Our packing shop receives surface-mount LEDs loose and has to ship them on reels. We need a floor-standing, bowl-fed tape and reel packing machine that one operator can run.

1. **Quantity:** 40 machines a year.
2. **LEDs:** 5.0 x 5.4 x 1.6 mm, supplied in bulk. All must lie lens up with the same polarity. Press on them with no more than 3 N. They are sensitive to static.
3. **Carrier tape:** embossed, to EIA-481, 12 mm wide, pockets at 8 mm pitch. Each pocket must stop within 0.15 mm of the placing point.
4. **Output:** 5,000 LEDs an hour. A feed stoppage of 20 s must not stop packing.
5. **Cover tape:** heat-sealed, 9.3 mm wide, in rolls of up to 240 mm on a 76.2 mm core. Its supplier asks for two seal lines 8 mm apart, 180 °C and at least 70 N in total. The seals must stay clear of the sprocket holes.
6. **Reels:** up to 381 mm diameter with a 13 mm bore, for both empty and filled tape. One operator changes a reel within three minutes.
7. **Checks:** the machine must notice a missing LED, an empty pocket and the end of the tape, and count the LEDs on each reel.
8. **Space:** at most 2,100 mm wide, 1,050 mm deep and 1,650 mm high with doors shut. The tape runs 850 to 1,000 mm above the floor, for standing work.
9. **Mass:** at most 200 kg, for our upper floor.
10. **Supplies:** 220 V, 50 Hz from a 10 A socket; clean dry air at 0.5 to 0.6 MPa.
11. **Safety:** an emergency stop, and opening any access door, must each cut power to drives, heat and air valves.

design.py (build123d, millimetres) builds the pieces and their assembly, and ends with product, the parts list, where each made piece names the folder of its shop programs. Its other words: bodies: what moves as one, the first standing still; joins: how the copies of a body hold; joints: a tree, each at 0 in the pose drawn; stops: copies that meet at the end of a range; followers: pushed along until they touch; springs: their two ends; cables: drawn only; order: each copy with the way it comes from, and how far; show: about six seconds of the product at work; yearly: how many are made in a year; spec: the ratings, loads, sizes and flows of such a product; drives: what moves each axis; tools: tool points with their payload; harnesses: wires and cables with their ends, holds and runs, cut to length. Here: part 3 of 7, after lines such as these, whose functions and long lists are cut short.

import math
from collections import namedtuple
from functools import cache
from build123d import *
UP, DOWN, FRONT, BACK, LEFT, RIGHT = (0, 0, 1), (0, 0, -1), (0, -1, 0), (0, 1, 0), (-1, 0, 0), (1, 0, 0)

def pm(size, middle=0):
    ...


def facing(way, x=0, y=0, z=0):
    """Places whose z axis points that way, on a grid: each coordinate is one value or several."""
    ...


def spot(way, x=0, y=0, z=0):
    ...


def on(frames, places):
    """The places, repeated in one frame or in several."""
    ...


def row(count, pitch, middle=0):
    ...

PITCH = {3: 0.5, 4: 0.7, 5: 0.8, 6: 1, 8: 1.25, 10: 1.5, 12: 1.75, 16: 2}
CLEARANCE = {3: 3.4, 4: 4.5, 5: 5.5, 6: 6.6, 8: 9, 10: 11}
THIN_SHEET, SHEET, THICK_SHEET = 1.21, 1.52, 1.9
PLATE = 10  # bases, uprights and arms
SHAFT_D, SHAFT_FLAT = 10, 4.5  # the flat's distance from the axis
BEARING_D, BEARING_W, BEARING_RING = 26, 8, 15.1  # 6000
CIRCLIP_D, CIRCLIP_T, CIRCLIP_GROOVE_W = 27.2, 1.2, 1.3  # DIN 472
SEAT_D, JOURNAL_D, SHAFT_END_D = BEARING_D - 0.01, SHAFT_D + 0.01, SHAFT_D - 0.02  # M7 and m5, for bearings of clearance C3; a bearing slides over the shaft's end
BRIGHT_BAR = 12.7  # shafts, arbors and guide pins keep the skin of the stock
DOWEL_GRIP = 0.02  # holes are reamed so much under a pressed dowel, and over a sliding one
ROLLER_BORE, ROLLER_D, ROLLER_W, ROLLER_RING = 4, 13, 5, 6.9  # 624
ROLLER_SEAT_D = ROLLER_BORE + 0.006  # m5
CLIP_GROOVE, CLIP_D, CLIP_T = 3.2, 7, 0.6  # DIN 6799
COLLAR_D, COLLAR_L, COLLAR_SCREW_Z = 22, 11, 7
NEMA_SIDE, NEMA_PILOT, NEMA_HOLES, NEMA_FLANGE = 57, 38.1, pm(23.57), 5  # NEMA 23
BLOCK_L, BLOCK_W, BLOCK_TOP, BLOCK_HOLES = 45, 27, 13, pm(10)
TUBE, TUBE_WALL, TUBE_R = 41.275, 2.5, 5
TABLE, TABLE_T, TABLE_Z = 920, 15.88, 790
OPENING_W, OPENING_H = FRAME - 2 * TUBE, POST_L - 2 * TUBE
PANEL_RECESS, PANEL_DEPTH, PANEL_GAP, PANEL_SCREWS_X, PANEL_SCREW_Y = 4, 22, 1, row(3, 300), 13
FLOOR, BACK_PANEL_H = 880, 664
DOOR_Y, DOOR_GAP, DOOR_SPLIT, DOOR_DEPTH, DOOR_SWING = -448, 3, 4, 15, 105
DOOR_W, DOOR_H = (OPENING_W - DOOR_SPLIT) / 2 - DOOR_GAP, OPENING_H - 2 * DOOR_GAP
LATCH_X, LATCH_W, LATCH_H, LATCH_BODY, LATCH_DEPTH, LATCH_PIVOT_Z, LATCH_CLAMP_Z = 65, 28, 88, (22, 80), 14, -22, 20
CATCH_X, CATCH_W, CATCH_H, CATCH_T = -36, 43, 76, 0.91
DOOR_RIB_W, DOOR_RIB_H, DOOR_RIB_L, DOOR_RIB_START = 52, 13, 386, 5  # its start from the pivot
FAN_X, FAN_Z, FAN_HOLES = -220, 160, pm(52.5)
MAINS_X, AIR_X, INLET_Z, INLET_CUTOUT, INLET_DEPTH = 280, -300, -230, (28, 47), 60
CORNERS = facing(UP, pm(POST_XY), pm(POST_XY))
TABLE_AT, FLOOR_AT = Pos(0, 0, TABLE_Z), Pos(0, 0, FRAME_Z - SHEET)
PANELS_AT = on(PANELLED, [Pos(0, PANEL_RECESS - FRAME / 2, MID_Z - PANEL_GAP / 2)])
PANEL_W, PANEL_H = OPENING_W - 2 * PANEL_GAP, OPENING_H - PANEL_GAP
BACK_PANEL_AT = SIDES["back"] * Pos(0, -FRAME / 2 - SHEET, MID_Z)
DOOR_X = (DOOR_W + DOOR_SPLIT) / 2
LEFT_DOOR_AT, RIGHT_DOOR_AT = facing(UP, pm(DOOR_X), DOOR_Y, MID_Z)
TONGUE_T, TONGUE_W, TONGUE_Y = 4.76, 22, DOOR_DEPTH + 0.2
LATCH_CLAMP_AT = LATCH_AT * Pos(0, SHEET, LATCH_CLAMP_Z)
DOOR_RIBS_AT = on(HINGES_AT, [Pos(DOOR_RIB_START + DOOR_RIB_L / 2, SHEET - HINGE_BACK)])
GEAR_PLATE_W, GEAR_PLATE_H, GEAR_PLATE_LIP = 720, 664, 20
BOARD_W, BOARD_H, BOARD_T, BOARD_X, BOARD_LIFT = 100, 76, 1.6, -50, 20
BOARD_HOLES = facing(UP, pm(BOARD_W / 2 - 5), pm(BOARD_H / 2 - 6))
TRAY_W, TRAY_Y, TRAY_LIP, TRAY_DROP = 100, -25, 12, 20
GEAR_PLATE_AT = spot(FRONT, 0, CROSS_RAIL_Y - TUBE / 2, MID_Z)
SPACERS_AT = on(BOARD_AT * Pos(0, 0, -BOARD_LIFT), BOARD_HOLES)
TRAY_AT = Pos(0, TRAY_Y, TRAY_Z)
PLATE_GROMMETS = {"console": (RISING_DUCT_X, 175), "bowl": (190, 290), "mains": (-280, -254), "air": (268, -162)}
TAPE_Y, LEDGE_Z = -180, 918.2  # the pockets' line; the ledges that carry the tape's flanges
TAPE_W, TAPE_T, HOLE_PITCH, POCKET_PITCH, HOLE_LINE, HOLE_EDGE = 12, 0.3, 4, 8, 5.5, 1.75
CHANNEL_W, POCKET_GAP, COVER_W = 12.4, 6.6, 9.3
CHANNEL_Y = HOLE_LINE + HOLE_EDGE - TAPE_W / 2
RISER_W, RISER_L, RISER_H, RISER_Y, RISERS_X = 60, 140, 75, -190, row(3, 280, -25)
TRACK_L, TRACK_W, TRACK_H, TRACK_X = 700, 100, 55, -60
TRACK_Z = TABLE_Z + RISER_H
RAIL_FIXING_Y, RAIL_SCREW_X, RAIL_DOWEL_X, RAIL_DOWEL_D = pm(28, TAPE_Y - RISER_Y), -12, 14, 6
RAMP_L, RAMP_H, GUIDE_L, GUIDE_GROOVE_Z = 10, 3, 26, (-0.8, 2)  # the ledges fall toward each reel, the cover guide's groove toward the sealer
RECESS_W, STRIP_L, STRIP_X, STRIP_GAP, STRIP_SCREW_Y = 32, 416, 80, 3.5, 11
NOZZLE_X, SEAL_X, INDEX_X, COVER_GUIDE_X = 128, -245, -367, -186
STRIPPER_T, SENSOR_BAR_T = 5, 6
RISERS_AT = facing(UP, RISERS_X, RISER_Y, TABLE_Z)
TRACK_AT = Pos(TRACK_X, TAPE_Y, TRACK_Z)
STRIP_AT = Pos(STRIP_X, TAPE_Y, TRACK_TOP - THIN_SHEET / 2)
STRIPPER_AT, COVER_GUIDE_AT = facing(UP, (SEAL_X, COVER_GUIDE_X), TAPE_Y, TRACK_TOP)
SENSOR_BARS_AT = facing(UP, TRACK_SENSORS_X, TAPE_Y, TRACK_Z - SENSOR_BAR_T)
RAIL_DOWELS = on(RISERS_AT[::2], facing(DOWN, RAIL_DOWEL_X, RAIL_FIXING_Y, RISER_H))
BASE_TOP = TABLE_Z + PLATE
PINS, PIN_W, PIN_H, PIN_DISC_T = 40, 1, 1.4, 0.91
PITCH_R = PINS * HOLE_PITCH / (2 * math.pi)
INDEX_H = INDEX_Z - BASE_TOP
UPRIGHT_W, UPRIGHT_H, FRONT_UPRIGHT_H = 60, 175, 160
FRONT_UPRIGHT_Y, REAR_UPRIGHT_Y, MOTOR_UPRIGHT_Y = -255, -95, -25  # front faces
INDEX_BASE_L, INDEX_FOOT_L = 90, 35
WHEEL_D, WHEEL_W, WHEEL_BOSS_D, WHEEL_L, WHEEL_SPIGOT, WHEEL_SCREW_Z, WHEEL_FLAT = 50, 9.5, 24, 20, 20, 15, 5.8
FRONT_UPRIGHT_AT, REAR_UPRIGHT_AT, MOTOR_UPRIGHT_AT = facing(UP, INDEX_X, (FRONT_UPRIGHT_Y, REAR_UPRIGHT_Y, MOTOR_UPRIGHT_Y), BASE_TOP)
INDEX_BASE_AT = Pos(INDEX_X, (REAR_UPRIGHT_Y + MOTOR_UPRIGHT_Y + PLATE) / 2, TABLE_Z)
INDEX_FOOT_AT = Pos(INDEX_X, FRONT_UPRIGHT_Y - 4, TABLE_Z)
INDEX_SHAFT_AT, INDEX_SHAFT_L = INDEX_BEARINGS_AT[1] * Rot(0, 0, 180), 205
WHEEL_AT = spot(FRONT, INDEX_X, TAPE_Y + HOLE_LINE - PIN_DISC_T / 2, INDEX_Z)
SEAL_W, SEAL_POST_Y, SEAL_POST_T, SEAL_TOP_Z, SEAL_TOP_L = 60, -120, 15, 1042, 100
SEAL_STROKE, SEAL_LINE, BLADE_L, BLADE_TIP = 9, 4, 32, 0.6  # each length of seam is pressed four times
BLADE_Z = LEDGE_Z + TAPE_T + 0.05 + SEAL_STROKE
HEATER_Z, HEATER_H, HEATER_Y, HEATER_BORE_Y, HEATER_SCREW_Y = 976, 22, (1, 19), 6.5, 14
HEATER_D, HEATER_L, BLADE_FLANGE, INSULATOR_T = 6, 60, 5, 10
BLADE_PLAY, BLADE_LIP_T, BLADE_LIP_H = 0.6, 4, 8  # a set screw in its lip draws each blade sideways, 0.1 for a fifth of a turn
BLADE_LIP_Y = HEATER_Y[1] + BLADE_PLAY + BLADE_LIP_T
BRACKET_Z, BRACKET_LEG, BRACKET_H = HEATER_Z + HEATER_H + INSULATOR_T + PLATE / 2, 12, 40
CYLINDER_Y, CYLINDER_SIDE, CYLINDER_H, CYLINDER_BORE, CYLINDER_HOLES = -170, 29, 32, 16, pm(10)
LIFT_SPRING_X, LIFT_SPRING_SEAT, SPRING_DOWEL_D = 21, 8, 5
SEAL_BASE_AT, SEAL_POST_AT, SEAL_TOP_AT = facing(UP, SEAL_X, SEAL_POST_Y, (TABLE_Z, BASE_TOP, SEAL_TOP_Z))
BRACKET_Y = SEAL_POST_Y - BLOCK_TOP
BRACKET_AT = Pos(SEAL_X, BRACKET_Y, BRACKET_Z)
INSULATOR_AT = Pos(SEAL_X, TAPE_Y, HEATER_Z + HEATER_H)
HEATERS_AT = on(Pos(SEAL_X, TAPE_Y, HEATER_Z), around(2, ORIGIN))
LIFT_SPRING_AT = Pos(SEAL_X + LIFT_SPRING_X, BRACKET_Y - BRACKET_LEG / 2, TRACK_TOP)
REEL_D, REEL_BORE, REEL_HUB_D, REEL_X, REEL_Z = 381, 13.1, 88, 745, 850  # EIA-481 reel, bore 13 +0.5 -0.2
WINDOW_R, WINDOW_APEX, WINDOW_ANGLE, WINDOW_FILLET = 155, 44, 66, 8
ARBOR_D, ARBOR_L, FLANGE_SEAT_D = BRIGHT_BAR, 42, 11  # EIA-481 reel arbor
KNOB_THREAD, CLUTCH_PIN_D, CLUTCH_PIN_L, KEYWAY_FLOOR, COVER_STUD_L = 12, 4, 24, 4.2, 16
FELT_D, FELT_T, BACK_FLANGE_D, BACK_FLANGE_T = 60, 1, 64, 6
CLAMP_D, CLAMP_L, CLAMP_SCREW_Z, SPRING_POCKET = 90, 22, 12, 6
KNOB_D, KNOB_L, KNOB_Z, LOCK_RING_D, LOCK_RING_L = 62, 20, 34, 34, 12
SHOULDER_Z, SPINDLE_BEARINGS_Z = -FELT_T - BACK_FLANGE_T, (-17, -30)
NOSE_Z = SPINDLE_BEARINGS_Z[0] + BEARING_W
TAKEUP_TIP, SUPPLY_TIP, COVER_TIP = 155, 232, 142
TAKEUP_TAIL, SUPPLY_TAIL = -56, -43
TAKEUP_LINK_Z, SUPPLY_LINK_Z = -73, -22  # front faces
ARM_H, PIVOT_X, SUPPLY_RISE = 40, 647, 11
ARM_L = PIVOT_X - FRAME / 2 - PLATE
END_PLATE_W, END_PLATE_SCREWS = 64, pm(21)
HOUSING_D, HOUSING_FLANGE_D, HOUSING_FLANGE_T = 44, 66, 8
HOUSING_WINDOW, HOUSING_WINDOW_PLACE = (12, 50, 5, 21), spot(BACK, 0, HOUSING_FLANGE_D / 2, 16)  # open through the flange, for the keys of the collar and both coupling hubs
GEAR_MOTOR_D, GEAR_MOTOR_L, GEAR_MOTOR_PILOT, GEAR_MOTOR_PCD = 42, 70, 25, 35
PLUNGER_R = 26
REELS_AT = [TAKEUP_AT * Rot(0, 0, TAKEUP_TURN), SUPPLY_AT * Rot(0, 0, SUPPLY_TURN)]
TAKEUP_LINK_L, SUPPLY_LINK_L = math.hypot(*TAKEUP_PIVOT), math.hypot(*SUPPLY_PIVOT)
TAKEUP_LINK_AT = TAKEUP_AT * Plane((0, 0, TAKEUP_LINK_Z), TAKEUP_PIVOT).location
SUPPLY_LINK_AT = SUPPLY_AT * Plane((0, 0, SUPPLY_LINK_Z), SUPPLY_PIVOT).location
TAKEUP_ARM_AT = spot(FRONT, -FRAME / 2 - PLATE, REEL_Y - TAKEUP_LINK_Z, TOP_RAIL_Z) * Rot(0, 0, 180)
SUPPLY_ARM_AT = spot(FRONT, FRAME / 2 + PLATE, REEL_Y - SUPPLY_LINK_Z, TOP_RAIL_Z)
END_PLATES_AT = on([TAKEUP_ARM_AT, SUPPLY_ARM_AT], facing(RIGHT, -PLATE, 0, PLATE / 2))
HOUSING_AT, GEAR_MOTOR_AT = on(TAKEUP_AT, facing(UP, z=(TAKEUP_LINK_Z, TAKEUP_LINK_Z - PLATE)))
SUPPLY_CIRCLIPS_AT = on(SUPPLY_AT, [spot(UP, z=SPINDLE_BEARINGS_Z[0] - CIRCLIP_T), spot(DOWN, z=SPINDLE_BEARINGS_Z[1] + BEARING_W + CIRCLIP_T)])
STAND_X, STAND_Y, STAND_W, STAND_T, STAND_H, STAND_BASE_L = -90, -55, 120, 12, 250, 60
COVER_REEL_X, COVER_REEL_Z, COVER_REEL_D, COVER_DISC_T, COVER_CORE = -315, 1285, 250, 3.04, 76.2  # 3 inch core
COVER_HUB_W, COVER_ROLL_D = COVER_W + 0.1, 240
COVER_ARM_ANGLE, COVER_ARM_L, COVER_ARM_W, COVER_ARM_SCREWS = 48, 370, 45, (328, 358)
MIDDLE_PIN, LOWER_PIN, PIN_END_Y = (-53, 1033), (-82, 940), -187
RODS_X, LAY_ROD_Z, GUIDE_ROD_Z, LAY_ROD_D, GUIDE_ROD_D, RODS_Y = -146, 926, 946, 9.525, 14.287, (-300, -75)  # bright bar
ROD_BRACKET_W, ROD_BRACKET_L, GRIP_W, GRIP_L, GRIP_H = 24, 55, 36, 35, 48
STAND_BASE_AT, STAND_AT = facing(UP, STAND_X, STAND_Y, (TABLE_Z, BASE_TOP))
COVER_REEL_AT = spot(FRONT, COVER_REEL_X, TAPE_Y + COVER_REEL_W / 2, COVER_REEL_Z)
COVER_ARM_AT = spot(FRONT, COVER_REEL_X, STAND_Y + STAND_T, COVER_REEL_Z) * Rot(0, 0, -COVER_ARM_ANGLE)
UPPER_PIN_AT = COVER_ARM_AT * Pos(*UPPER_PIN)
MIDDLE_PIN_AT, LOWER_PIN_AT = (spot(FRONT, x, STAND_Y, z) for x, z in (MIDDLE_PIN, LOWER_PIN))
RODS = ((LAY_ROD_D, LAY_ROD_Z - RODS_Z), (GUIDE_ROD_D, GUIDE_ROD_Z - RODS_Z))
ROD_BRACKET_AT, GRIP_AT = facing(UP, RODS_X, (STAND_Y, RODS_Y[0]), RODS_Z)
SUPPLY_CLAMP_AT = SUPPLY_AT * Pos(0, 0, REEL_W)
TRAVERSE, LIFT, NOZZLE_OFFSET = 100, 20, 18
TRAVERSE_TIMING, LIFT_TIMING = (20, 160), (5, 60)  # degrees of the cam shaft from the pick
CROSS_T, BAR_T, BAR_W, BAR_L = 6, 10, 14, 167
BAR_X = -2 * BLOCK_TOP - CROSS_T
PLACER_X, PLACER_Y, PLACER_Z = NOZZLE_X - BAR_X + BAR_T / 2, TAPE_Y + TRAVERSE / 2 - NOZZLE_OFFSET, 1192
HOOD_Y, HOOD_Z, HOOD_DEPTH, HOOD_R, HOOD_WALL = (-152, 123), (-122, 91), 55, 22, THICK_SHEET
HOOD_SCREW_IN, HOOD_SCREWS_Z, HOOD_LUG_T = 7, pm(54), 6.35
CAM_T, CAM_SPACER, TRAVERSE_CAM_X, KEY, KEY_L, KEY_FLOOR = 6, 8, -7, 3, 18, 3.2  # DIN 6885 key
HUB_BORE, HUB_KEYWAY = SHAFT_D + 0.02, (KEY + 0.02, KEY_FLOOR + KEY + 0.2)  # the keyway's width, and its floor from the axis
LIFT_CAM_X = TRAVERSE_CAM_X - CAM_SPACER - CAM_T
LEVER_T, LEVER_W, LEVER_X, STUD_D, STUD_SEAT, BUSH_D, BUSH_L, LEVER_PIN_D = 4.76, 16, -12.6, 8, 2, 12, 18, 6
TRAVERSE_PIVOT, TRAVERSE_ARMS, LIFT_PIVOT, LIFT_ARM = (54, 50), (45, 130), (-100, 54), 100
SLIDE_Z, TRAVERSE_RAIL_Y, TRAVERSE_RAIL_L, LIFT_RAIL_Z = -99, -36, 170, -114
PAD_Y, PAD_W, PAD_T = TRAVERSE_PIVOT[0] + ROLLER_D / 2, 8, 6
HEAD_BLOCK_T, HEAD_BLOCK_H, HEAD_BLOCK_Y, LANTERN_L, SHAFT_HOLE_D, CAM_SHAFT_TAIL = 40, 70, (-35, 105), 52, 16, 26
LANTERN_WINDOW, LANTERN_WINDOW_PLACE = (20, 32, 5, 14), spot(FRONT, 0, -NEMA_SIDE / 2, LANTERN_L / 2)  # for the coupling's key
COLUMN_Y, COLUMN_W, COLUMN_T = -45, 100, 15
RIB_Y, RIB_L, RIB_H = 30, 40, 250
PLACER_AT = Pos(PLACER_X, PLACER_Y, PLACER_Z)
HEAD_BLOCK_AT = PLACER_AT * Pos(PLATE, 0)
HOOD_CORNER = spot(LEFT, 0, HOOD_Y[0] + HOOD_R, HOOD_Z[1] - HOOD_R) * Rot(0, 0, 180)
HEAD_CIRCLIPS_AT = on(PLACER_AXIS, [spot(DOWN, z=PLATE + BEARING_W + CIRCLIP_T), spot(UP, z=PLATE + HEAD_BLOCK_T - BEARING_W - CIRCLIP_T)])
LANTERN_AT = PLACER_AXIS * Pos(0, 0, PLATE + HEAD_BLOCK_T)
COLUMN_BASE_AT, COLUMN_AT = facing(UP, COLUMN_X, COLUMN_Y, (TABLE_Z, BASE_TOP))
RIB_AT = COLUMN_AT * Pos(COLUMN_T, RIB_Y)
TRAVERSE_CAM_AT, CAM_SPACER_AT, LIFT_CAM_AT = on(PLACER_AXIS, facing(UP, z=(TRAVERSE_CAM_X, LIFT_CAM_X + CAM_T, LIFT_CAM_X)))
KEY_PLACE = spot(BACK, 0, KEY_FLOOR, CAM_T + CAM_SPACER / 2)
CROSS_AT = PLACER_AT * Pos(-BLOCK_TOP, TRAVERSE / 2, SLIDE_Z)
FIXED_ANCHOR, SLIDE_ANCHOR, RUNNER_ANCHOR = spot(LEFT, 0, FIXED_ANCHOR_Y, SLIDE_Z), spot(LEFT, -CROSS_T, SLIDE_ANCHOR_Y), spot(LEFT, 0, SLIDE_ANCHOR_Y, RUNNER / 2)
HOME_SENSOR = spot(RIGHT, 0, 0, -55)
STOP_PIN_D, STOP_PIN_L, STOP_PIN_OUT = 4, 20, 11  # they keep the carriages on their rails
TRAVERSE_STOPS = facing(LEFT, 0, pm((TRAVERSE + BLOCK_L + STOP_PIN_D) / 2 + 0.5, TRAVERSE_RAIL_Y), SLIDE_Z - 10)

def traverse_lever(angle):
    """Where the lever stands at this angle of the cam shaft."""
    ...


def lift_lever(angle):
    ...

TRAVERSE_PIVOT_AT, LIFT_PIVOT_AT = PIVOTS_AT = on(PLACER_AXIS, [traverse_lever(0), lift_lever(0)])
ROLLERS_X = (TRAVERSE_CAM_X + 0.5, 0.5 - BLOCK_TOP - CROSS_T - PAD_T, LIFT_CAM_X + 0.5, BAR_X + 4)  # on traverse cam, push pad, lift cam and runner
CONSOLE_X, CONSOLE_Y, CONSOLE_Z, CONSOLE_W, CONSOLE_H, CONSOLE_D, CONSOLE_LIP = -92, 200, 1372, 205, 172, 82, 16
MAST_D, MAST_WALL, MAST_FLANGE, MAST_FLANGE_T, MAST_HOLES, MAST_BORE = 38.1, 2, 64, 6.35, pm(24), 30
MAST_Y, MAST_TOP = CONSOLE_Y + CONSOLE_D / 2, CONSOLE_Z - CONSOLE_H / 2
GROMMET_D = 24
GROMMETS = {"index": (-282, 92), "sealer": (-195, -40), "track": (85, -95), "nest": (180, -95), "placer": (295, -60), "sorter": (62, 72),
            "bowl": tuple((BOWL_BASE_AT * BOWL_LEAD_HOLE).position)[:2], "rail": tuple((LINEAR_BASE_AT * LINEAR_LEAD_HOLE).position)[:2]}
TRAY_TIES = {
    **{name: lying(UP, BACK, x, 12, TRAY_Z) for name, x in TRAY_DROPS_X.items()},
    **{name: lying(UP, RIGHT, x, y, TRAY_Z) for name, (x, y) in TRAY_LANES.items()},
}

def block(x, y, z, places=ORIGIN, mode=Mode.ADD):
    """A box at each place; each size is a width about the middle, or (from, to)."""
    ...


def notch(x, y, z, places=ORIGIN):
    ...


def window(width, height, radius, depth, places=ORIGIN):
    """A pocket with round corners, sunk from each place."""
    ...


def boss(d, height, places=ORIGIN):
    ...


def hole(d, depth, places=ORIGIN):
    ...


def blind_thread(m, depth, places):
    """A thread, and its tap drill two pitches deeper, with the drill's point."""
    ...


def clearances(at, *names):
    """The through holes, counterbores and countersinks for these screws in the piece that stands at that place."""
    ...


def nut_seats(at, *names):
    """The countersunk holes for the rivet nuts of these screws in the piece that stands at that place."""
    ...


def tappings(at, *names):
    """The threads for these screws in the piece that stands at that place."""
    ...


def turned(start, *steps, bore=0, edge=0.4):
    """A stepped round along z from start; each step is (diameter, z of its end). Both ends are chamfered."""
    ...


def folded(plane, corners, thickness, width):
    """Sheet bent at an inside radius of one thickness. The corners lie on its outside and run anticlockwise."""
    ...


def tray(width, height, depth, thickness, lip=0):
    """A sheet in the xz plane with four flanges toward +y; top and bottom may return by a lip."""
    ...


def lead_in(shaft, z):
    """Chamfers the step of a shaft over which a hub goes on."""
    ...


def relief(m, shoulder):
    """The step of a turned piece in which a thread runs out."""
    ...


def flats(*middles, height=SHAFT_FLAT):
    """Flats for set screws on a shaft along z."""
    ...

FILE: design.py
def make_floor():
    with BuildPart() as floor:
        with BuildSketch():
            Rectangle(FLOOR, FLOOR)
            with Locations(*CORNERS):
                RectangleRounded(TUBE + 10, TUBE + 10, 3, mode=Mode.SUBTRACT)
            with Locations((-200, -150)), GridLocations(10, 70, 16, 2):  # air inlet
                SlotOverall(60, 4, rotation=90, mode=Mode.SUBTRACT)
        extrude(amount=SHEET)
        clearances(FLOOR_AT, "Floor screw")
    return floor.part


def make_side_panel():
    with BuildPart() as panel:
        tray(PANEL_W, PANEL_H, PANEL_DEPTH, SHEET)
        clearances(PANELS_AT[0], "Panel sill screw", "Panel head screw")
    return panel.part


def make_back_panel():
    with BuildPart() as panel:
        with BuildSketch(Plane.XZ):
            RectangleRounded(FLOOR, BACK_PANEL_H, 4)
            for step in row(11, 9):
                with Locations((FAN_X, FAN_Z + step)):
                    SlotOverall(2 * round(math.sqrt(56**2 - step**2)), 4, mode=Mode.SUBTRACT)
        extrude(amount=-SHEET)
        hole(16.2, SHEET, facing(FRONT, AIR_X, 0, INLET_Z))
        window(*INLET_CUTOUT, 2, SHEET, facing(FRONT, MAINS_X, 0, INLET_Z))
        clearances(BACK_PANEL_AT, "Fan screw", "Back panel screw", "Inlet screw")
    return panel.part


def make_table():
    with BuildPart() as table:
        block(TABLE, TABLE, (-TABLE_T, 0))
        fillet(table.edges().filter_by(Axis.Z), 3)
        hole(MAST_BORE, TABLE_T, facing(UP, CONSOLE_X, MAST_Y))
        hole(GROMMET_D, TABLE_T, [Pos(*place) for place in GROMMETS.values()])
        hole(10, TABLE_T, facing(UP, 60, 340) + facing(UP, RISERS_X[::2], RISER_Y))  # for lifting eyes
        clearances(TABLE_AT, "Table screw", "Riser screw", "Mount screw", "Mast screw")
        tappings(TABLE_AT, "Index base screw", "Index foot screw", "Sealer base screw", "Stand base screw", "Column base screw", "Nest base screw", "Table earth screw")
    return table.part


def door_sheet(hand):
    """Flanges at top, bottom and the meeting edge, which lies at +x for hand 1."""
    x, z, bend = DOOR_W / 2, DOOR_H / 2, 2 * SHEET
    folded(Plane.XY, [(-hand * x, 0), (hand * x, 0), (hand * x, DOOR_DEPTH)][::hand], SHEET, DOOR_H - 2 * bend)
    folded(Plane.YZ.offset(-hand * SHEET), [(DOOR_DEPTH, z), (0, z), (0, -z), (DOOR_DEPTH, -z)], SHEET, DOOR_W - bend)


def make_left_door():
    with BuildPart() as door:
        door_sheet(1)
        clearances(LEFT_DOOR_AT, "Left door screw")
    return door.part


def make_right_door():
    with BuildPart() as door:
        door_sheet(-1)
        window(LATCH_BODY[0] + 0.4, LATCH_BODY[1] + 0.4, 10, SHEET, facing(FRONT, LATCH_X - DOOR_X))
        clearances(RIGHT_DOOR_AT, "Right door screw")
    return door.part


def make_door_rib():  # carries the hinge's moment across the door
    z = DOOR_RIB_W / 2
    with BuildPart() as rib:
        folded(Plane.YZ, [(DOOR_RIB_H, z), (0, z), (0, -z), (DOOR_RIB_H, -z)], SHEET, DOOR_RIB_L)
        clearances(DOOR_RIBS_AT[0], "Left door screw")
    return rib.part


def make_catch_plate():
    with BuildPart() as plate:
        with BuildSketch(Plane.XZ):
            RectangleRounded(CATCH_W, CATCH_H, 1)
        extrude(amount=CATCH_T)
    return plate.part


def make_latch_clamp():
    with BuildPart() as clamp:
        folded(Plane.XY, [(15, 0), (15, LATCH_DEPTH), (-15, LATCH_DEPTH), (-15, 0)], SHEET, 20)
        clearances(LATCH_CLAMP_AT, "Latch clamp screw")
    return clamp.part


def make_latch_tongue():
    reach = LATCH_X + 8
    with BuildPart() as tongue:
        with BuildSketch():
            with Locations((-reach / 2, 0)):
                SlotCenterToCenter(reach, TONGUE_W)
            Rectangle(8.1, 8.1, mode=Mode.SUBTRACT)
        extrude(amount=TONGUE_T)
    return tongue.part


def make_mounting_plate():
    x = GEAR_PLATE_W / 2
    with BuildPart() as plate:
        folded(Plane.XZ, [(-x, GEAR_PLATE_LIP), (-x, 0), (x, 0), (x, GEAR_PLATE_LIP)], THICK_SHEET, GEAR_PLATE_H)
        clearances(GEAR_PLATE_AT, "Mounting plate screw", "Plate earth screw")
        hole(GROMMET_D, THICK_SHEET, [spot(DOWN, *place) for place in PLATE_GROMMETS.values()])
        hole(CLEARANCE[3], THICK_SHEET, on(GEAR_PLATE_AT.inverse(), SPACERS_AT))
        nut_seats(GEAR_PLATE_AT, "DIN rail screw", "Duct screw", "Regulator screw")
    return plate.part


def make_cable_tray():
    y = TRAY_W / 2
    with BuildPart() as cable_tray:
        folded(Plane.YZ, [(y, -TRAY_LIP), (y, 0), (-y, 0), (-y, -TRAY_LIP)], THIN_SHEET, OPENING_W + 30)
        window(6, 2.5, 1, THIN_SHEET, on(on(TRAY_AT.inverse(), list(TRAY_TIES.values())), facing(UP, y=pm(4))))
        clearances(TRAY_AT, "Tray screw")
    return cable_tray.part


def make_interface_board():
    with BuildPart() as board:
        block(BOARD_W, BOARD_H, (0, BOARD_T))
        hole(3.2, BOARD_T, on(BOARD_HOLES, facing(DOWN)))
    return board.part


# ---------------------------------------------------------------- track
def make_riser():
    with BuildPart() as riser:
        block(RISER_W, RISER_L, (0, RISER_H))
        chamfer(riser.edges().filter_by(Axis.Z), 1)
        hole(RAIL_DOWEL_D - DOWEL_GRIP, 12, facing(UP, RAIL_DOWEL_X, RAIL_FIXING_Y, RISER_H))
        clearances(RISERS_AT[0], "Track screw")
        tappings(RISERS_AT[0], "Riser screw")
    return riser.part


def track_rail(side):
    """One side of the EIA-481 tape track: a ledge for the tape's flange under a recess for the hold-down strip."""
    ledge, end = LEDGE_Z - TRACK_Z, TRACK_L / 2
    with BuildPart() as rail:
        block(TRACK_L, (side * POCKET_GAP / 2, side * TRACK_W / 2), (0, TRACK_H))
        notch(TRACK_L, RECESS_W, (TRACK_H - THIN_SHEET, TRACK_H))
        with BuildSketch(Plane.XZ.offset(-CHANNEL_Y)):
            Polygon((-end, ledge - RAMP_H), (RAMP_L - end, ledge), (end - RAMP_L, ledge), (end, ledge - RAMP_H), (end, TRACK_H), (-end, TRACK_H), align=None)
        extrude(amount=CHANNEL_W / 2, both=True, mode=Mode.SUBTRACT)
        hole(RAIL_DOWEL_D + DOWEL_GRIP, 12, on(TRACK_AT.inverse(), RAIL_DOWELS))
        tappings(TRACK_AT, "Track screw", "Strip screw", "Sensor bar screw")
    return rail.part


def make_front_track_rail():
    with BuildPart() as rail:
        add(track_rail(-1))
        tappings(TRACK_AT, "Stripper screw", "Cover guide screw")
    return rail.part


def make_rear_track_rail():
    with BuildPart() as rail:
        add(track_rail(1))
        with BuildSketch(Plane.XY.offset(LEDGE_Z - TRACK_Z)):  # relief under the pins
            with Locations((INDEX_X - TRACK_X, HOLE_LINE)):
                SlotOverall(26, 2)
        extrude(amount=-2, mode=Mode.SUBTRACT)
        hole(SPRING_DOWEL_D - DOWEL_GRIP, 12, [TRACK_AT.inverse() * LIFT_SPRING_AT])
    return rail.part


def make_hold_down_strip():
    with BuildPart() as strip:
        block(STRIP_L, (STRIP_GAP / 2, RECESS_W / 2 - 0.2), THIN_SHEET)
        window(10, 9, 1, THIN_SHEET, facing(UP, NOZZLE_X - STRIP_X, 0, THIN_SHEET / 2))
        clearances(STRIP_AT, "Strip screw")
    return strip.part


def make_stripper_plate():
    """Holds both tapes down while the blades lift."""
    length = (-35, 40)
    with BuildPart() as plate:
        block(length, (-TRACK_W / 2 - 8, 24), (0, STRIPPER_T))
        block(length, RECESS_W - 0.4, (-THIN_SHEET + 0.05, 0))
        block((-20, 6), 14, (0, 10), facing(UP, y=(-24, 17)))
        window(BLADE_L + 14, 16, 2.5, STRIPPER_T + THIN_SHEET, facing(UP, z=STRIPPER_T))
        clearances(STRIPPER_AT, "Stripper screw")
    return plate.part


def make_cover_guide():
    """Its groove centres the cover tape over the pockets."""
    left, right = pm(GUIDE_L / 2)
    with BuildPart() as guide:
        block(GUIDE_L, (-44, 24), (0, STRIPPER_T))
        block(GUIDE_L, RECESS_W - 0.1, (-THIN_SHEET + 0.05, 0))
        with BuildSketch(Plane.XZ):
            Polygon((left, -2), (right, -2), (right, GUIDE_GROOVE_Z[1]), (left, GUIDE_GROOVE_Z[0]), align=None)
        extrude(amount=COVER_W / 2 + 0.1, both=True, mode=Mode.SUBTRACT)
        clearances(COVER_GUIDE_AT, "Cover guide screw")
    return guide.part


def make_sensor_bar():
    with BuildPart() as bar:
        block(14, 54, (0, SENSOR_BAR_T))
        hole(4, SENSOR_BAR_T, facing(DOWN))
        clearances(SENSOR_BARS_AT[0], "Sensor bar screw")
    return bar.part


# ---------------------------------------------------------------- index drive
def make_index_base():
    with BuildPart() as base:
        block(UPRIGHT_W + 6, INDEX_BASE_L, (0, PLATE))
        clearances(INDEX_BASE_AT, "Index upright screw", "Index base screw")
    return base.part


def make_index_foot():
    with BuildPart() as foot:
        block(UPRIGHT_W, INDEX_FOOT_L, (0, PLATE))
        clearances(INDEX_FOOT_AT, "Front upright screw", "Index foot screw")
    return foot.part


def upright(height, bore, at, *screws, bearing=True):
    with BuildPart() as plate:
        block(UPRIGHT_W, (0, PLATE), (0, height))
        chamfer(plate.edges().filter_by(Axis.Y).group_by(Axis.Z)[-1], 3)
        hole(bore, PLATE, facing(FRONT, z=INDEX_H))
        if bearing:
            hole(SEAT_D, BEARING_W, facing(FRONT, z=INDEX_H))
        tappings(at, *screws)
    return plate.part


def make_front_upright():
    return upright(FRONT_UPRIGHT_H, BEARING_D - 3, FRONT_UPRIGHT_AT, "Front upright screw")


def make_rear_upright():
    return upright(UPRIGHT_H, BEARING_D - 3, REAR_UPRIGHT_AT, "Index upright screw", "Bearing keeper screw")


def make_motor_upright():
    return upright(UPRIGHT_H, NEMA_PILOT + 0.1, MOTOR_UPRIGHT_AT, "Index upright screw", "Index motor screw", bearing=False)


def make_index_shaft():
    rear, wheel = REAR_UPRIGHT_Y - FRONT_UPRIGHT_Y, WHEEL_AT.position.Y - FRONT_UPRIGHT_Y
    with BuildPart() as shaft:
        turned(0, (JOURNAL_D, BEARING_W), (BRIGHT_BAR, rear - COLLAR_L), (JOURNAL_D, rear + BEARING_W), (SHAFT_END_D, INDEX_SHAFT_L))
        lead_in(shaft, BEARING_W)
        flats(rear - COLLAR_SCREW_Z + 0.5, rear + BEARING_W + COLLAR_SCREW_Z)
        flats(wheel - WHEEL_SCREW_Z, height=WHEEL_FLAT)
    return shaft.part


def make_shaft_collar():
    """Its nose bears on a bearing's inner ring alone."""
    with BuildPart() as collar:
        turned(0, (14, 3), (COLLAR_D, COLLAR_L), bore=SHAFT_D + 0.03)
        tappings(LANTERN_AT, "Placer collar screw")
    return collar.part


def make_pin_wheel_hub():
    with BuildPart() as hub:
        turned(-2, (WHEEL_SPIGOT - 0.04, 0), (WHEEL_D, WHEEL_W), (WHEEL_BOSS_D, WHEEL_L), bore=BRIGHT_BAR + 0.03)
        tappings(WHEEL_AT, "Wheel set screw", "Pin disc screw")
    return hub.part


def make_pin_disc():
    """Teeth for EIA-481 sprocket holes, 1.5 at a pitch of 4."""
    root, half = WHEEL_D / 2, PIN_W / 2
    with BuildPart() as disc:
        with BuildSketch():
            Circle(root)
            with PolarLocations(PITCH_R, PINS):
                Polygon((-1, -half), (0.3, -half), (PIN_H, -0.2), (PIN_H, 0.2), (0.3, half), (-1, half), align=None)
            Circle(WHEEL_SPIGOT / 2, mode=Mode.SUBTRACT)
        extrude(amount=-PIN_DISC_T)
        clearances(WHEEL_AT, "Pin disc screw")
    return disc.part


# ---------------------------------------------------------------- sealer
def make_sealer_base():
    with BuildPart() as base:
        block(SEAL_W - 2, (0, 55), (0, PLATE))
        clearances(SEAL_BASE_AT, "Sealer post screw", "Sealer base screw")
    return base.part


def make_sealer_post():
    with BuildPart() as post:
        block(SEAL_W, (0, SEAL_POST_T), (0, SEAL_TOP_Z - BASE_TOP))
        tappings(SEAL_POST_AT, "Sealer post screw", "Sealer top screw", "Sealer rail screw")
    return post.part


def make_sealer_top():
    with BuildPart() as top:
        block(SEAL_W, (SEAL_POST_T + 5 - SEAL_TOP_L, SEAL_POST_T + 5), (0, PLATE))
        hole(14, PLATE, facing(DOWN, y=CYLINDER_Y - SEAL_POST_Y))
        clearances(SEAL_TOP_AT, "Sealer top screw")
        tappings(SEAL_TOP_AT, "Cylinder screw")
    return top.part


def make_sealer_bracket():
    with BuildPart() as bracket:
        block(SEAL_W, (-BRACKET_LEG, 0), BRACKET_H)
        block(SEAL_W, (TAPE_Y - HEATER_Y[1] - BRACKET_Y, 0), PLATE)
        hole(8.5, LIFT_SPRING_SEAT, facing(DOWN, LIFT_SPRING_X, -BRACKET_LEG / 2, -BRACKET_H / 2))
        clearances(BRACKET_AT, "Sealer bracket screw", "Joint screw", "Insulator screw")
    return bracket.part


def make_insulator():
    with BuildPart() as insulator:
        block(SEAL_W, 2 * HEATER_Y[1], (0, INSULATOR_T))
        clearances(INSULATOR_AT, "Heater block screw")
        tappings(INSULATOR_AT, "Insulator screw")
    return insulator.part


def make_heater_block():
    """Takes its thermocouple at either end, so that one block serves front and rear."""
    with BuildPart() as heater:
        block(SEAL_W, HEATER_Y, (0, HEATER_H))
        hole(HEATER_D + 0.03, SEAL_W, facing(LEFT, -SEAL_W / 2, HEATER_BORE_Y, HEATER_H / 2))
        blind_thread(4, 8, [spot(way, way[0] * SEAL_W / 2, HEATER_SCREW_Y, HEATER_H / 2) for way in (LEFT, RIGHT)])
        tappings(HEATERS_AT[0], "Heater block screw", "Blade screw", "Heater set screw")
    return heater.part


def make_sealing_blade():
    tip, lip = BLADE_Z - HEATER_Z, (BLADE_LIP_Y - BLADE_LIP_T, BLADE_LIP_Y)
    (inner, outer), (near, far) = pm(2, SEAL_LINE), pm(BLADE_TIP / 2, SEAL_LINE)
    with BuildPart() as blade:
        with BuildSketch(Plane.YZ) as section:
            Polygon((inner, 0), (inner, tip + 3), (near, tip), (far, tip), (outer, tip + 3), (outer, -BLADE_FLANGE), (lip[1], -BLADE_FLANGE), (lip[1], 0), align=None)
            fillet(section.vertices().sort_by_distance((outer, -BLADE_FLANGE))[0], 5)
        extrude(amount=BLADE_L / 2, both=True)
        block(BLADE_L, lip, (0, BLADE_LIP_H))
        with BuildSketch(*facing(UP, pm(12), HEATER_SCREW_Y)):
            SlotCenterToCenter(2 * BLADE_PLAY, CLEARANCE[3], rotation=90)
        extrude(amount=-BLADE_FLANGE, mode=Mode.SUBTRACT)
        tappings(HEATERS_AT[0], "Blade adjusting screw")
    return blade.part


# ---------------------------------------------------------------- cover tape stand
def make_stand_base():
    with BuildPart() as base:
        block(STAND_W, (-2, STAND_BASE_L - 2), (0, PLATE))
        clearances(STAND_BASE_AT, "Stand screw", "Stand base screw")
    return base.part


def make_stand_plate():
    with BuildPart() as plate:
        block(STAND_W, (0, STAND_T), (0, STAND_H))
        clearances(STAND_AT, "Guide pin screw", "Rod bracket screw")
        tappings(STAND_AT, "Stand screw", "Cover arm screw")
    return plate.part


def make_cover_arm():
    with BuildPart() as arm:
        block((0, COVER_ARM_L), COVER_ARM_W, (-PLATE, 0))
        boss(COVER_ARM_W, PLATE, facing(DOWN))
        clearances(COVER_ARM_AT, "Cover arm screw", "Cover shaft screw", "Upper pin screw")
    return arm.part


def make_upper_guide_pin():
    with BuildPart() as pin:
        turned(0, (BRIGHT_BAR, STAND_Y + STAND_T - PIN_END_Y), edge=1)
        tappings(UPPER_PIN_AT, "Upper pin screw")
    return pin.part


def make_middle_guide_pin():
    with BuildPart() as pin:
        turned(0, (BRIGHT_BAR, STAND_Y - PIN_END_Y), edge=1)
        tappings(MIDDLE_PIN_AT, "Guide pin screw")
    return pin.part


def make_lower_guide_pin():
    with BuildPart() as pin:
        turned(0, (BRIGHT_BAR, 85), (8, STAND_Y - PIN_END_Y))
        tappings(LOWER_PIN_AT, "Guide pin screw")
    return pin.part


def make_rod_bracket():
    """The rods slide in it to set the cover tape sideways."""
    with BuildPart() as bracket:
        block(ROD_BRACKET_W, (-ROD_BRACKET_L, 0), GRIP_H)
        for d, z in RODS:
            hole(d + 0.03, 38, facing(FRONT, 0, -ROD_BRACKET_L, z))
        tappings(ROD_BRACKET_AT, "Rod bracket screw", "Laying rod screw", "Guide rod screw")
    return bracket.part


def make_laying_rod():
    with BuildPart() as rod:
        turned(0, (LAY_ROD_D, RODS_Y[1] - RODS_Y[0]))
    return rod.part


def make_guide_rod():
    near, far = pm(COVER_W / 2 + 0.1, TAPE_Y - RODS_Y[0])
    with BuildPart() as rod:
        turned(0, (GUIDE_ROD_D, near), (GUIDE_ROD_D - 2, far), (GUIDE_ROD_D, RODS_Y[1] - RODS_Y[0]))
    return rod.part


def make_grip_block():
    with BuildPart() as grip:
        block(GRIP_W, (0, GRIP_L), GRIP_H)
        chamfer(grip.edges().filter_by(Axis.Y), 1)
        for d, z in RODS:
            hole(d + 0.03, GRIP_L, facing(FRONT, z=z))
        tappings(GRIP_AT, "Lower grip screw", "Upper grip screw")
    return grip.part


def clutch_arbor(tip):
    """Flange seat, EIA-481 arbor and the thread for the knob."""
    return (FLANGE_SEAT_D + 0.03, -FELT_T), (ARBOR_D, ARBOR_L), relief(KNOB_THREAD, ARBOR_L), (KNOB_THREAD, tip)


def keyway(tip):
    """Open to the tip, so that the clutch flange and its pin slide off for a change of reels."""
    with BuildSketch(spot(FRONT, 0, -KEYWAY_FLOOR, tip), mode=Mode.PRIVATE) as outline:
        SlotCenterToCenter(2 * (tip - 22), CLUTCH_PIN_D + 0.1, rotation=90)
    extrude(outline.sketch, ARBOR_D, mode=Mode.SUBTRACT)


def make_cover_standoff():
    with BuildPart() as standoff:
        turned(COVER_REEL_AT.position.Y - COVER_ARM_AT.position.Y, (19.05, NOSE_Z))
        blind_thread(10, COVER_STUD_L + 2, facing(UP, z=NOSE_Z))
        tappings(COVER_REEL_AT, "Cover shaft screw")
    return standoff.part


def make_cover_shaft():
    run_out = NOSE_Z - 2 * PITCH[10] + 0.5
    with BuildPart() as shaft:
        turned(NOSE_Z - COVER_STUD_L, (10, run_out), relief(10, run_out), *clutch_arbor(COVER_TIP), edge=1)
        lead_in(shaft, NOSE_Z + 0.5)
        keyway(COVER_TIP)
    return shaft.part


def make_cover_disc():
    with BuildPart() as disc:
        turned(0, (COVER_REEL_D, COVER_DISC_T), bore=REEL_BORE + 0.4, edge=0)
        clearances(COVER_REEL_AT, "Cover disc screw")
    return disc.part


def make_cover_hub():
    with BuildPart() as hub:
        turned(0, (COVER_CORE - 0.1, COVER_HUB_W), bore=ARBOR_D + 0.15)
        tappings(COVER_REEL_AT * Pos(0, 0, COVER_DISC_T), "Cover disc screw")
    return hub.part


# ---------------------------------------------------------------- reels
def make_reel_flange():
    corner = Vector(WINDOW_R, 0).rotate(Axis.Z, WINDOW_ANGLE / 2)
    with BuildPart() as flange:
        with BuildSketch(mode=Mode.PRIVATE) as opening:
            with BuildLine():
                Polyline(corner, (WINDOW_APEX, 0), (corner.X, -corner.Y))
                ThreePointArc((corner.X, -corner.Y), (WINDOW_R, 0), corner)
            make_face()
            fillet(opening.vertices(), WINDOW_FILLET)
        with BuildSketch():
            Circle(REEL_D / 2)
            Circle(REEL_BORE / 2 + 0.1, mode=Mode.SUBTRACT)
            with PolarLocations(0, 4):
                add(opening.sketch, mode=Mode.SUBTRACT)
        extrude(amount=SHEET)
        clearances(REELS_AT[0], "Take-up reel screw")
    return flange.part


def make_reel_hub():
    with BuildPart() as hub:
        turned(0, (REEL_HUB_D, CHANNEL_W), bore=REEL_BORE)
        with BuildSketch(Pos(REEL_HUB_D / 2, 0)):  # takes the tape's end
            SlotOverall(24, 3.6)
        extrude(amount=CHANNEL_W, mode=Mode.SUBTRACT)
        tappings(REELS_AT[0] * Pos(0, 0, SHEET), "Take-up reel screw")
    return hub.part


def make_back_flange():
    with BuildPart() as flange:
        turned(NOSE_Z - SHOULDER_Z, (15, 0), (BACK_FLANGE_D, BACK_FLANGE_T), bore=FLANGE_SEAT_D)
    return flange.part


def make_clutch_flange():
    with BuildPart() as flange:
        turned(0, (FELT_D, 2), (CLAMP_D, 8), (FELT_D, CLAMP_L), bore=ARBOR_D + 0.1)
        hole(22, SPRING_POCKET, facing(UP, z=CLAMP_L))
        hole(CLUTCH_PIN_D - DOWEL_GRIP, FELT_D / 2, facing(FRONT, 0, -FELT_D / 2, CLAMP_SCREW_Z))
    return flange.part


def make_tension_knob():
    with BuildPart() as knob:
        turned(0, (KNOB_D, 8), (KNOB_D - 6, 12), (KNOB_D, KNOB_L), bore=12, edge=1)
        hole(22, SPRING_POCKET, facing(DOWN))
    return knob.part


def make_lock_ring():
    with BuildPart() as ring:
        turned(0, (LOCK_RING_D, LOCK_RING_L), bore=12, edge=1)
    return ring.part


def make_supply_clamp():
    with BuildPart() as clamp:
        turned(0, (FELT_D, 2), (CLAMP_D, 7), (45, CLAMP_L), bore=ARBOR_D + 0.1)
        tappings(SUPPLY_CLAMP_AT, "Supply clamp screw")
    return clamp.part


def make_take_up_spindle():
    with BuildPart() as spindle:
        turned(TAKEUP_TAIL, (SHAFT_END_D, SPINDLE_BEARINGS_Z[1]), (JOURNAL_D, NOSE_Z + 0.5), *clutch_arbor(TAKEUP_TIP), edge=1)
        lead_in(spindle, NOSE_Z + 0.5)
        keyway(TAKEUP_TIP)
        flats(SPINDLE_BEARINGS_Z[1] - COLLAR_SCREW_Z)
    return spindle.part


def make_supply_spindle():
    with BuildPart() as spindle:
        turned(SUPPLY_TAIL, (SHAFT_END_D, SPINDLE_BEARINGS_Z[1]), (JOURNAL_D, NOSE_Z + 0.5), (FLANGE_SEAT_D + 0.03, -FELT_T), (ARBOR_D, SUPPLY_TIP), edge=1)
        lead_in(spindle, NOSE_Z + 0.5)
        flats(SPINDLE_BEARINGS_Z[1] - COLLAR_SCREW_Z)
    return spindle.part


def make_end_plate():
    with BuildPart() as plate:
        block(ARM_H, END_PLATE_W, (0, PLATE))
        clearances(END_PLATES_AT[0], "End plate screw", "Arm screw")
    return plate.part


def reel_arm(at, rise):
    half = ARM_H / 2
    with BuildPart() as arm:
        with BuildSketch():
            root = [(rise, rise + half), (0, half - 1)] if rise else [(0, half)]  # clears the table's edge
            Polygon((0, -half), (ARM_L, rise - half), (ARM_L, rise + half), *root, align=None)
            with Locations((ARM_L, rise)):
                Circle(half)
        extrude(amount=PLATE)
        tappings(at, "Arm screw", "Pivot screw")
    return arm.part

def make_take_up_arm():
    return reel_arm(TAKEUP_ARM_AT, 0)


def make_supply_arm():
    return reel_arm(SUPPLY_ARM_AT, SUPPLY_RISE)


def link_bar(length):
    with BuildSketch(mode=Mode.PRIVATE) as outline:
        SlotCenterPoint((length / 2, 0), (length, 0), ARM_H)
    extrude(outline.sketch, -PLATE)


def bearing_bore(at, circlips):
    """Bored right through for two bearings, each of which stands against a circlip."""
    grooves = on(on(at.inverse(), circlips), [Pos(0, 0, CIRCLIP_GROOVE_W)])
    with Locations(grooves[0]):
        Hole(SEAT_D / 2)
    hole(CIRCLIP_D, CIRCLIP_GROOVE_W, grooves)


def make_take_up_link():
    with BuildPart() as link:
        link_bar(TAKEUP_LINK_L)
        boss(HOUSING_FLANGE_D, PLATE, facing(DOWN))
        fillet([link.edges().filter_by(Axis.Z).sort_by_distance((ARM_H / 2, y, 0))[0] for y in pm(ARM_H / 2)], 8)
        hole(GEAR_MOTOR_PILOT + 0.1, PLATE)
        clearances(TAKEUP_LINK_AT, "Pivot screw", "Gear motor screw", "Housing screw")
    return link.part


def make_supply_link():
    with BuildPart() as link:
        link_bar(SUPPLY_LINK_L)
        boss(ARM_H - 2, NOSE_Z - SUPPLY_LINK_Z)
        bearing_bore(SUPPLY_LINK_AT, SUPPLY_CIRCLIPS_AT)
        hole(6, PLATE, facing(UP, PLUNGER_R))
        clearances(SUPPLY_LINK_AT, "Pivot screw")
    return link.part


def make_spindle_housing():
    room, length = SPINDLE_BEARINGS_Z[1] - TAKEUP_LINK_Z, NOSE_Z - TAKEUP_LINK_Z
    with BuildPart() as housing:
        turned(0, (HOUSING_FLANGE_D, HOUSING_FLANGE_T), (HOUSING_D, length))
        hole(30, room, facing(DOWN))
        hole(SEAT_D, BEARING_W, [spot(DOWN, z=room), spot(UP, z=length)])
        hole(BEARING_D - 3, length, facing(DOWN))
        window(*HOUSING_WINDOW, [HOUSING_WINDOW_PLACE])
        tappings(HOUSING_AT, "Housing screw")
    return housing.part


# ---------------------------------------------------------------- placer
def make_column_base():
    with BuildPart() as base:
        block((-8, 62), COLUMN_W + 18, (0, PLATE))
        clearances(COLUMN_BASE_AT, "Column foot screw", "Rib foot screw", "Column base screw")
    return base.part


def make_column():
    with BuildPart() as column:
        block((0, COLUMN_T), COLUMN_W, (0, PLACER_Z + HEAD_BLOCK_H / 2 - BASE_TOP))
        clearances(COLUMN_AT, "Head block screw", "Rib screw")
        tappings(COLUMN_AT, "Column foot screw", "Ejector screw")
    return column.part


def make_column_rib():
    with BuildPart() as rib:
        with BuildSketch(Plane.XZ):
            Polygon((0, 0), (RIB_L, 0), (RIB_L, 30), (18, RIB_H), (0, RIB_H), align=None)
        extrude(amount=PLATE / 2, both=True)
        tappings(RIB_AT, "Rib foot screw", "Rib screw")
    return rib.part


def make_head_block():
    """Carries the cam shaft in two bearings; a spigot at each end centres the back plate and the lantern."""
    spigot = 2
    with BuildPart() as head:
        block((0, HEAD_BLOCK_T), HEAD_BLOCK_Y, HEAD_BLOCK_H)
        boss(NEMA_PILOT, HEAD_BLOCK_T + 2 * spigot, facing(RIGHT, -spigot))
        bearing_bore(HEAD_BLOCK_AT, HEAD_CIRCLIPS_AT)
        tappings(HEAD_BLOCK_AT, "Head block screw", "Back plate screw", "Placer motor screw")
    return head.part


def make_lantern():
    with BuildPart() as lantern:
        block(NEMA_SIDE, NEMA_SIDE, (0, LANTERN_L))
        chamfer(lantern.edges().filter_by(Axis.Z), 2)
        hole(NEMA_PILOT + 0.1, LANTERN_L, facing(DOWN))
        window(*LANTERN_WINDOW, [LANTERN_WINDOW_PLACE])
        clearances(LANTERN_AT, "Placer motor screw")
    return lantern.part


def make_back_plate():
    with BuildPart() as plate:
        block((0, PLATE), HOOD_Y, HOOD_Z)
        fillet(plate.edges().filter_by(Axis.X).group_by(Axis.Z)[-1].sort_by(Axis.Y)[0], HOOD_R)
        hole(NEMA_PILOT + 0.05, 3, facing(RIGHT, PLATE))
        hole(SHAFT_HOLE_D, PLATE, facing(LEFT))
        hole(STUD_D, STUD_SEAT, [spot(LEFT, 0, *pivot) for pivot in (TRAVERSE_PIVOT, LIFT_PIVOT)])
        hole(4, PLATE, [FIXED_ANCHOR])
        hole(STOP_PIN_D - DOWEL_GRIP, PLATE, TRAVERSE_STOPS)
        hole(8, PLATE, [HOME_SENSOR * Pos(0, 0, PLATE)])  # M8 x 1
        clearances(PLACER_AT, "Back plate screw", "Hood screw", "Pivot stud screw")
        tappings(PLACER_AT, "Traverse rail screw")
    return plate.part


def hood_body(wall):
    with BuildPart() as body:
        block((wall - HOOD_DEPTH, 0), (HOOD_Y[0] + wall, HOOD_Y[1]), (HOOD_Z[0], HOOD_Z[1] - wall))
        corner = Vector(wall - HOOD_DEPTH, HOOD_Y[0] + wall, HOOD_Z[1] - wall)
        fillet(body.edges().sort_by_distance(corner)[:3], HOOD_R - wall)
    return body.part


def make_placer_hood():
    """Face, top and front are one sheet; corner, rear wall and floor are welded in, and the seams dressed."""
    with BuildPart() as hood:
        add(hood_body(0))
        add(hood_body(HOOD_WALL), mode=Mode.SUBTRACT)
        notch((0, HOOD_R), (0, HOOD_R), (0, HOOD_DEPTH), [HOOD_CORNER])
    return hood.part


def make_hood_corner():
    straight = HOOD_DEPTH - HOOD_R
    with BuildPart() as corner:
        with BuildSketch(Plane.XZ):
            with BuildLine():
                Polyline((0, HOOD_DEPTH), (0, 0), (HOOD_R, 0), (HOOD_R, straight))
                RadiusArc((HOOD_R, straight), (0, HOOD_DEPTH), -HOOD_R)
            make_face()
        revolve(axis=Axis.Z, revolution_arc=90)
    return corner.part


def make_hood_rear_wall():
    with BuildPart() as wall:
        extrude(hood_body(HOOD_WALL).faces().sort_by(Axis.Y)[-1], -HOOD_WALL)
    return wall.part


def make_hood_floor():
    reach = TRAVERSE / 2 + 20
    with BuildPart() as floor:
        extrude(hood_body(HOOD_WALL).faces().sort_by(Axis.Z)[0], -HOOD_WALL)
        notch((-HOOD_DEPTH, 0), (HOOD_Y[1] - HOOD_WALL, HOOD_Y[1]), HOOD_Z)
        notch((BAR_X - 14, 0), (-reach, reach + NOZZLE_OFFSET), HOOD_Z)
    return floor.part


def make_hood_lug():
    with BuildPart() as tab:
        block(2 * (HOOD_SCREW_IN - HOOD_WALL), 20, (0, HOOD_LUG_T))
        hole(4, HOOD_LUG_T, facing(DOWN))
    return tab.part


def keyed_bore(length):
    hole(HUB_BORE, length, facing(DOWN))
    notch(HUB_KEYWAY[0], (0, HUB_KEYWAY[1]), (0, length))


def disc_cam(lever, arm, breaks):
    """Ramps and dwells alternate between the breaks; the outline lies one roller's radius inside the roller's way."""
    def centre(angle):
        return (Rot(0, 0, -angle) * lever(angle) * Pos(arm, 0)).position

    def flank(angle):
        heading = (centre(angle + 0.001) - centre(angle - 0.001)).normalized()
        return centre(angle) + Vector(heading.Y, -heading.X) * ROLLER_D / 2

    with BuildPart() as cam:
        with BuildSketch():
            with BuildLine():
                for k, (start, end) in enumerate(zip(breaks, [*breaks[1:], breaks[0] + 360])):
                    if k % 2:
                        ThreePointArc(flank(start), flank((start + end) / 2), flank(end % 360))
                    else:
                        Spline(*(flank(start + (end - start) * step / 24) for step in range(25)))
            make_face()
        extrude(amount=CAM_T, dir=UP)
        keyed_bore(CAM_T)
    return cam.part


def make_traverse_cam():
    start, end = TRAVERSE_TIMING
    return disc_cam(traverse_lever, TRAVERSE_ARMS[0], [start, end, 360 - end, 360 - start])


def make_lift_cam():
    start, end = LIFT_TIMING
    return disc_cam(lift_lever, LIFT_ARM, [half + angle for half in (0, 180) for angle in (start, end, 180 - end, 180 - start)])


def make_cam_spacer():
    with BuildPart() as spacer:
        turned(0, (20, CAM_SPACER))
        keyed_bore(CAM_SPACER)
    return spacer.part


def make_cam_shaft():
    shoulder = PLATE - LIFT_CAM_X
    with BuildPart() as shaft:
        turned(0.2, (SHAFT_END_D, 2 * CAM_T + CAM_SPACER), (14, shoulder), (JOURNAL_D, shoulder + HEAD_BLOCK_T), (SHAFT_END_D, shoulder + HEAD_BLOCK_T + CAM_SHAFT_TAIL))
        flats(shoulder + HEAD_BLOCK_T + COLLAR_SCREW_Z)
        with BuildSketch(KEY_PLACE):
            SlotOverall(KEY_L, KEY, rotation=90)
        extrude(amount=KEY, mode=Mode.SUBTRACT)
        tappings(LIFT_CAM_AT, "Cam screw")
    return shaft.part


def cam_lever(*arms):
    with BuildPart() as lever:
        with BuildSketch():
            SlotCenterPoint((arms[-1] / 2, 0), (0, 0), LEVER_W)
            Circle(BUSH_D)
            Circle(BUSH_D / 2, mode=Mode.SUBTRACT)
        extrude(amount=LEVER_T)
        hole(LEVER_PIN_D, LEVER_T, facing(DOWN, arms))
    return lever.part


def make_traverse_lever():
    return cam_lever(*TRAVERSE_ARMS)


def make_lift_lever():
    return cam_lever(LIFT_ARM)


def make_lever_bush():
    with BuildPart() as bush:
        turned(-BUSH_L, (BUSH_D + 4, LEVER_X), (BUSH_D + 0.03, LEVER_X + LEVER_T), (BUSH_D - 0.2, -0.04), bore=STUD_D)
    return bush.part


def make_pivot_stud():
    with BuildPart() as stud:
        turned(-BUSH_L - 3, (BUSH_D, -BUSH_L - 0.15), (STUD_D - 0.04, STUD_SEAT))
        tappings(TRAVERSE_PIVOT_AT, "Pivot stud screw")
    return stud.part


def make_follower_pin():
    with BuildPart() as pin:
        turned(LEVER_X - 1.5, (8, LEVER_X), (LEVER_PIN_D + 0.03, ROLLERS_X[0]), (ROLLER_SEAT_D, ROLLERS_X[0] + ROLLER_W), edge=0.3)
    return pin.part


def outboard_pin(first, last):
    with BuildPart() as pin:
        groove = (ROLLER_BORE - 0.05, last - CLIP_T - 0.05), (CLIP_GROOVE, last)
        turned(last - 2, *groove, (ROLLER_SEAT_D, first + ROLLER_W), (6, LEVER_X - 1.5), (8, LEVER_X), (LEVER_PIN_D + 0.03, LEVER_X + LEVER_T), edge=0.3)
    return pin.part


def make_push_pin():
    return outboard_pin(ROLLERS_X[1], ROLLERS_X[1])


def make_lift_pin():
    return outboard_pin(*ROLLERS_X[2:])


def make_cross_plate():
    with BuildPart() as plate:
        block((-CROSS_T, 0), (TRAVERSE_RAIL_Y - 16, PAD_Y + PAD_W), BLOCK_W + 3)
        hole(4, CROSS_T, [SLIDE_ANCHOR])
        clearances(CROSS_AT, "Traverse block screw", "Lift block screw")
        tappings(CROSS_AT, "Push pad screw")
    return plate.part
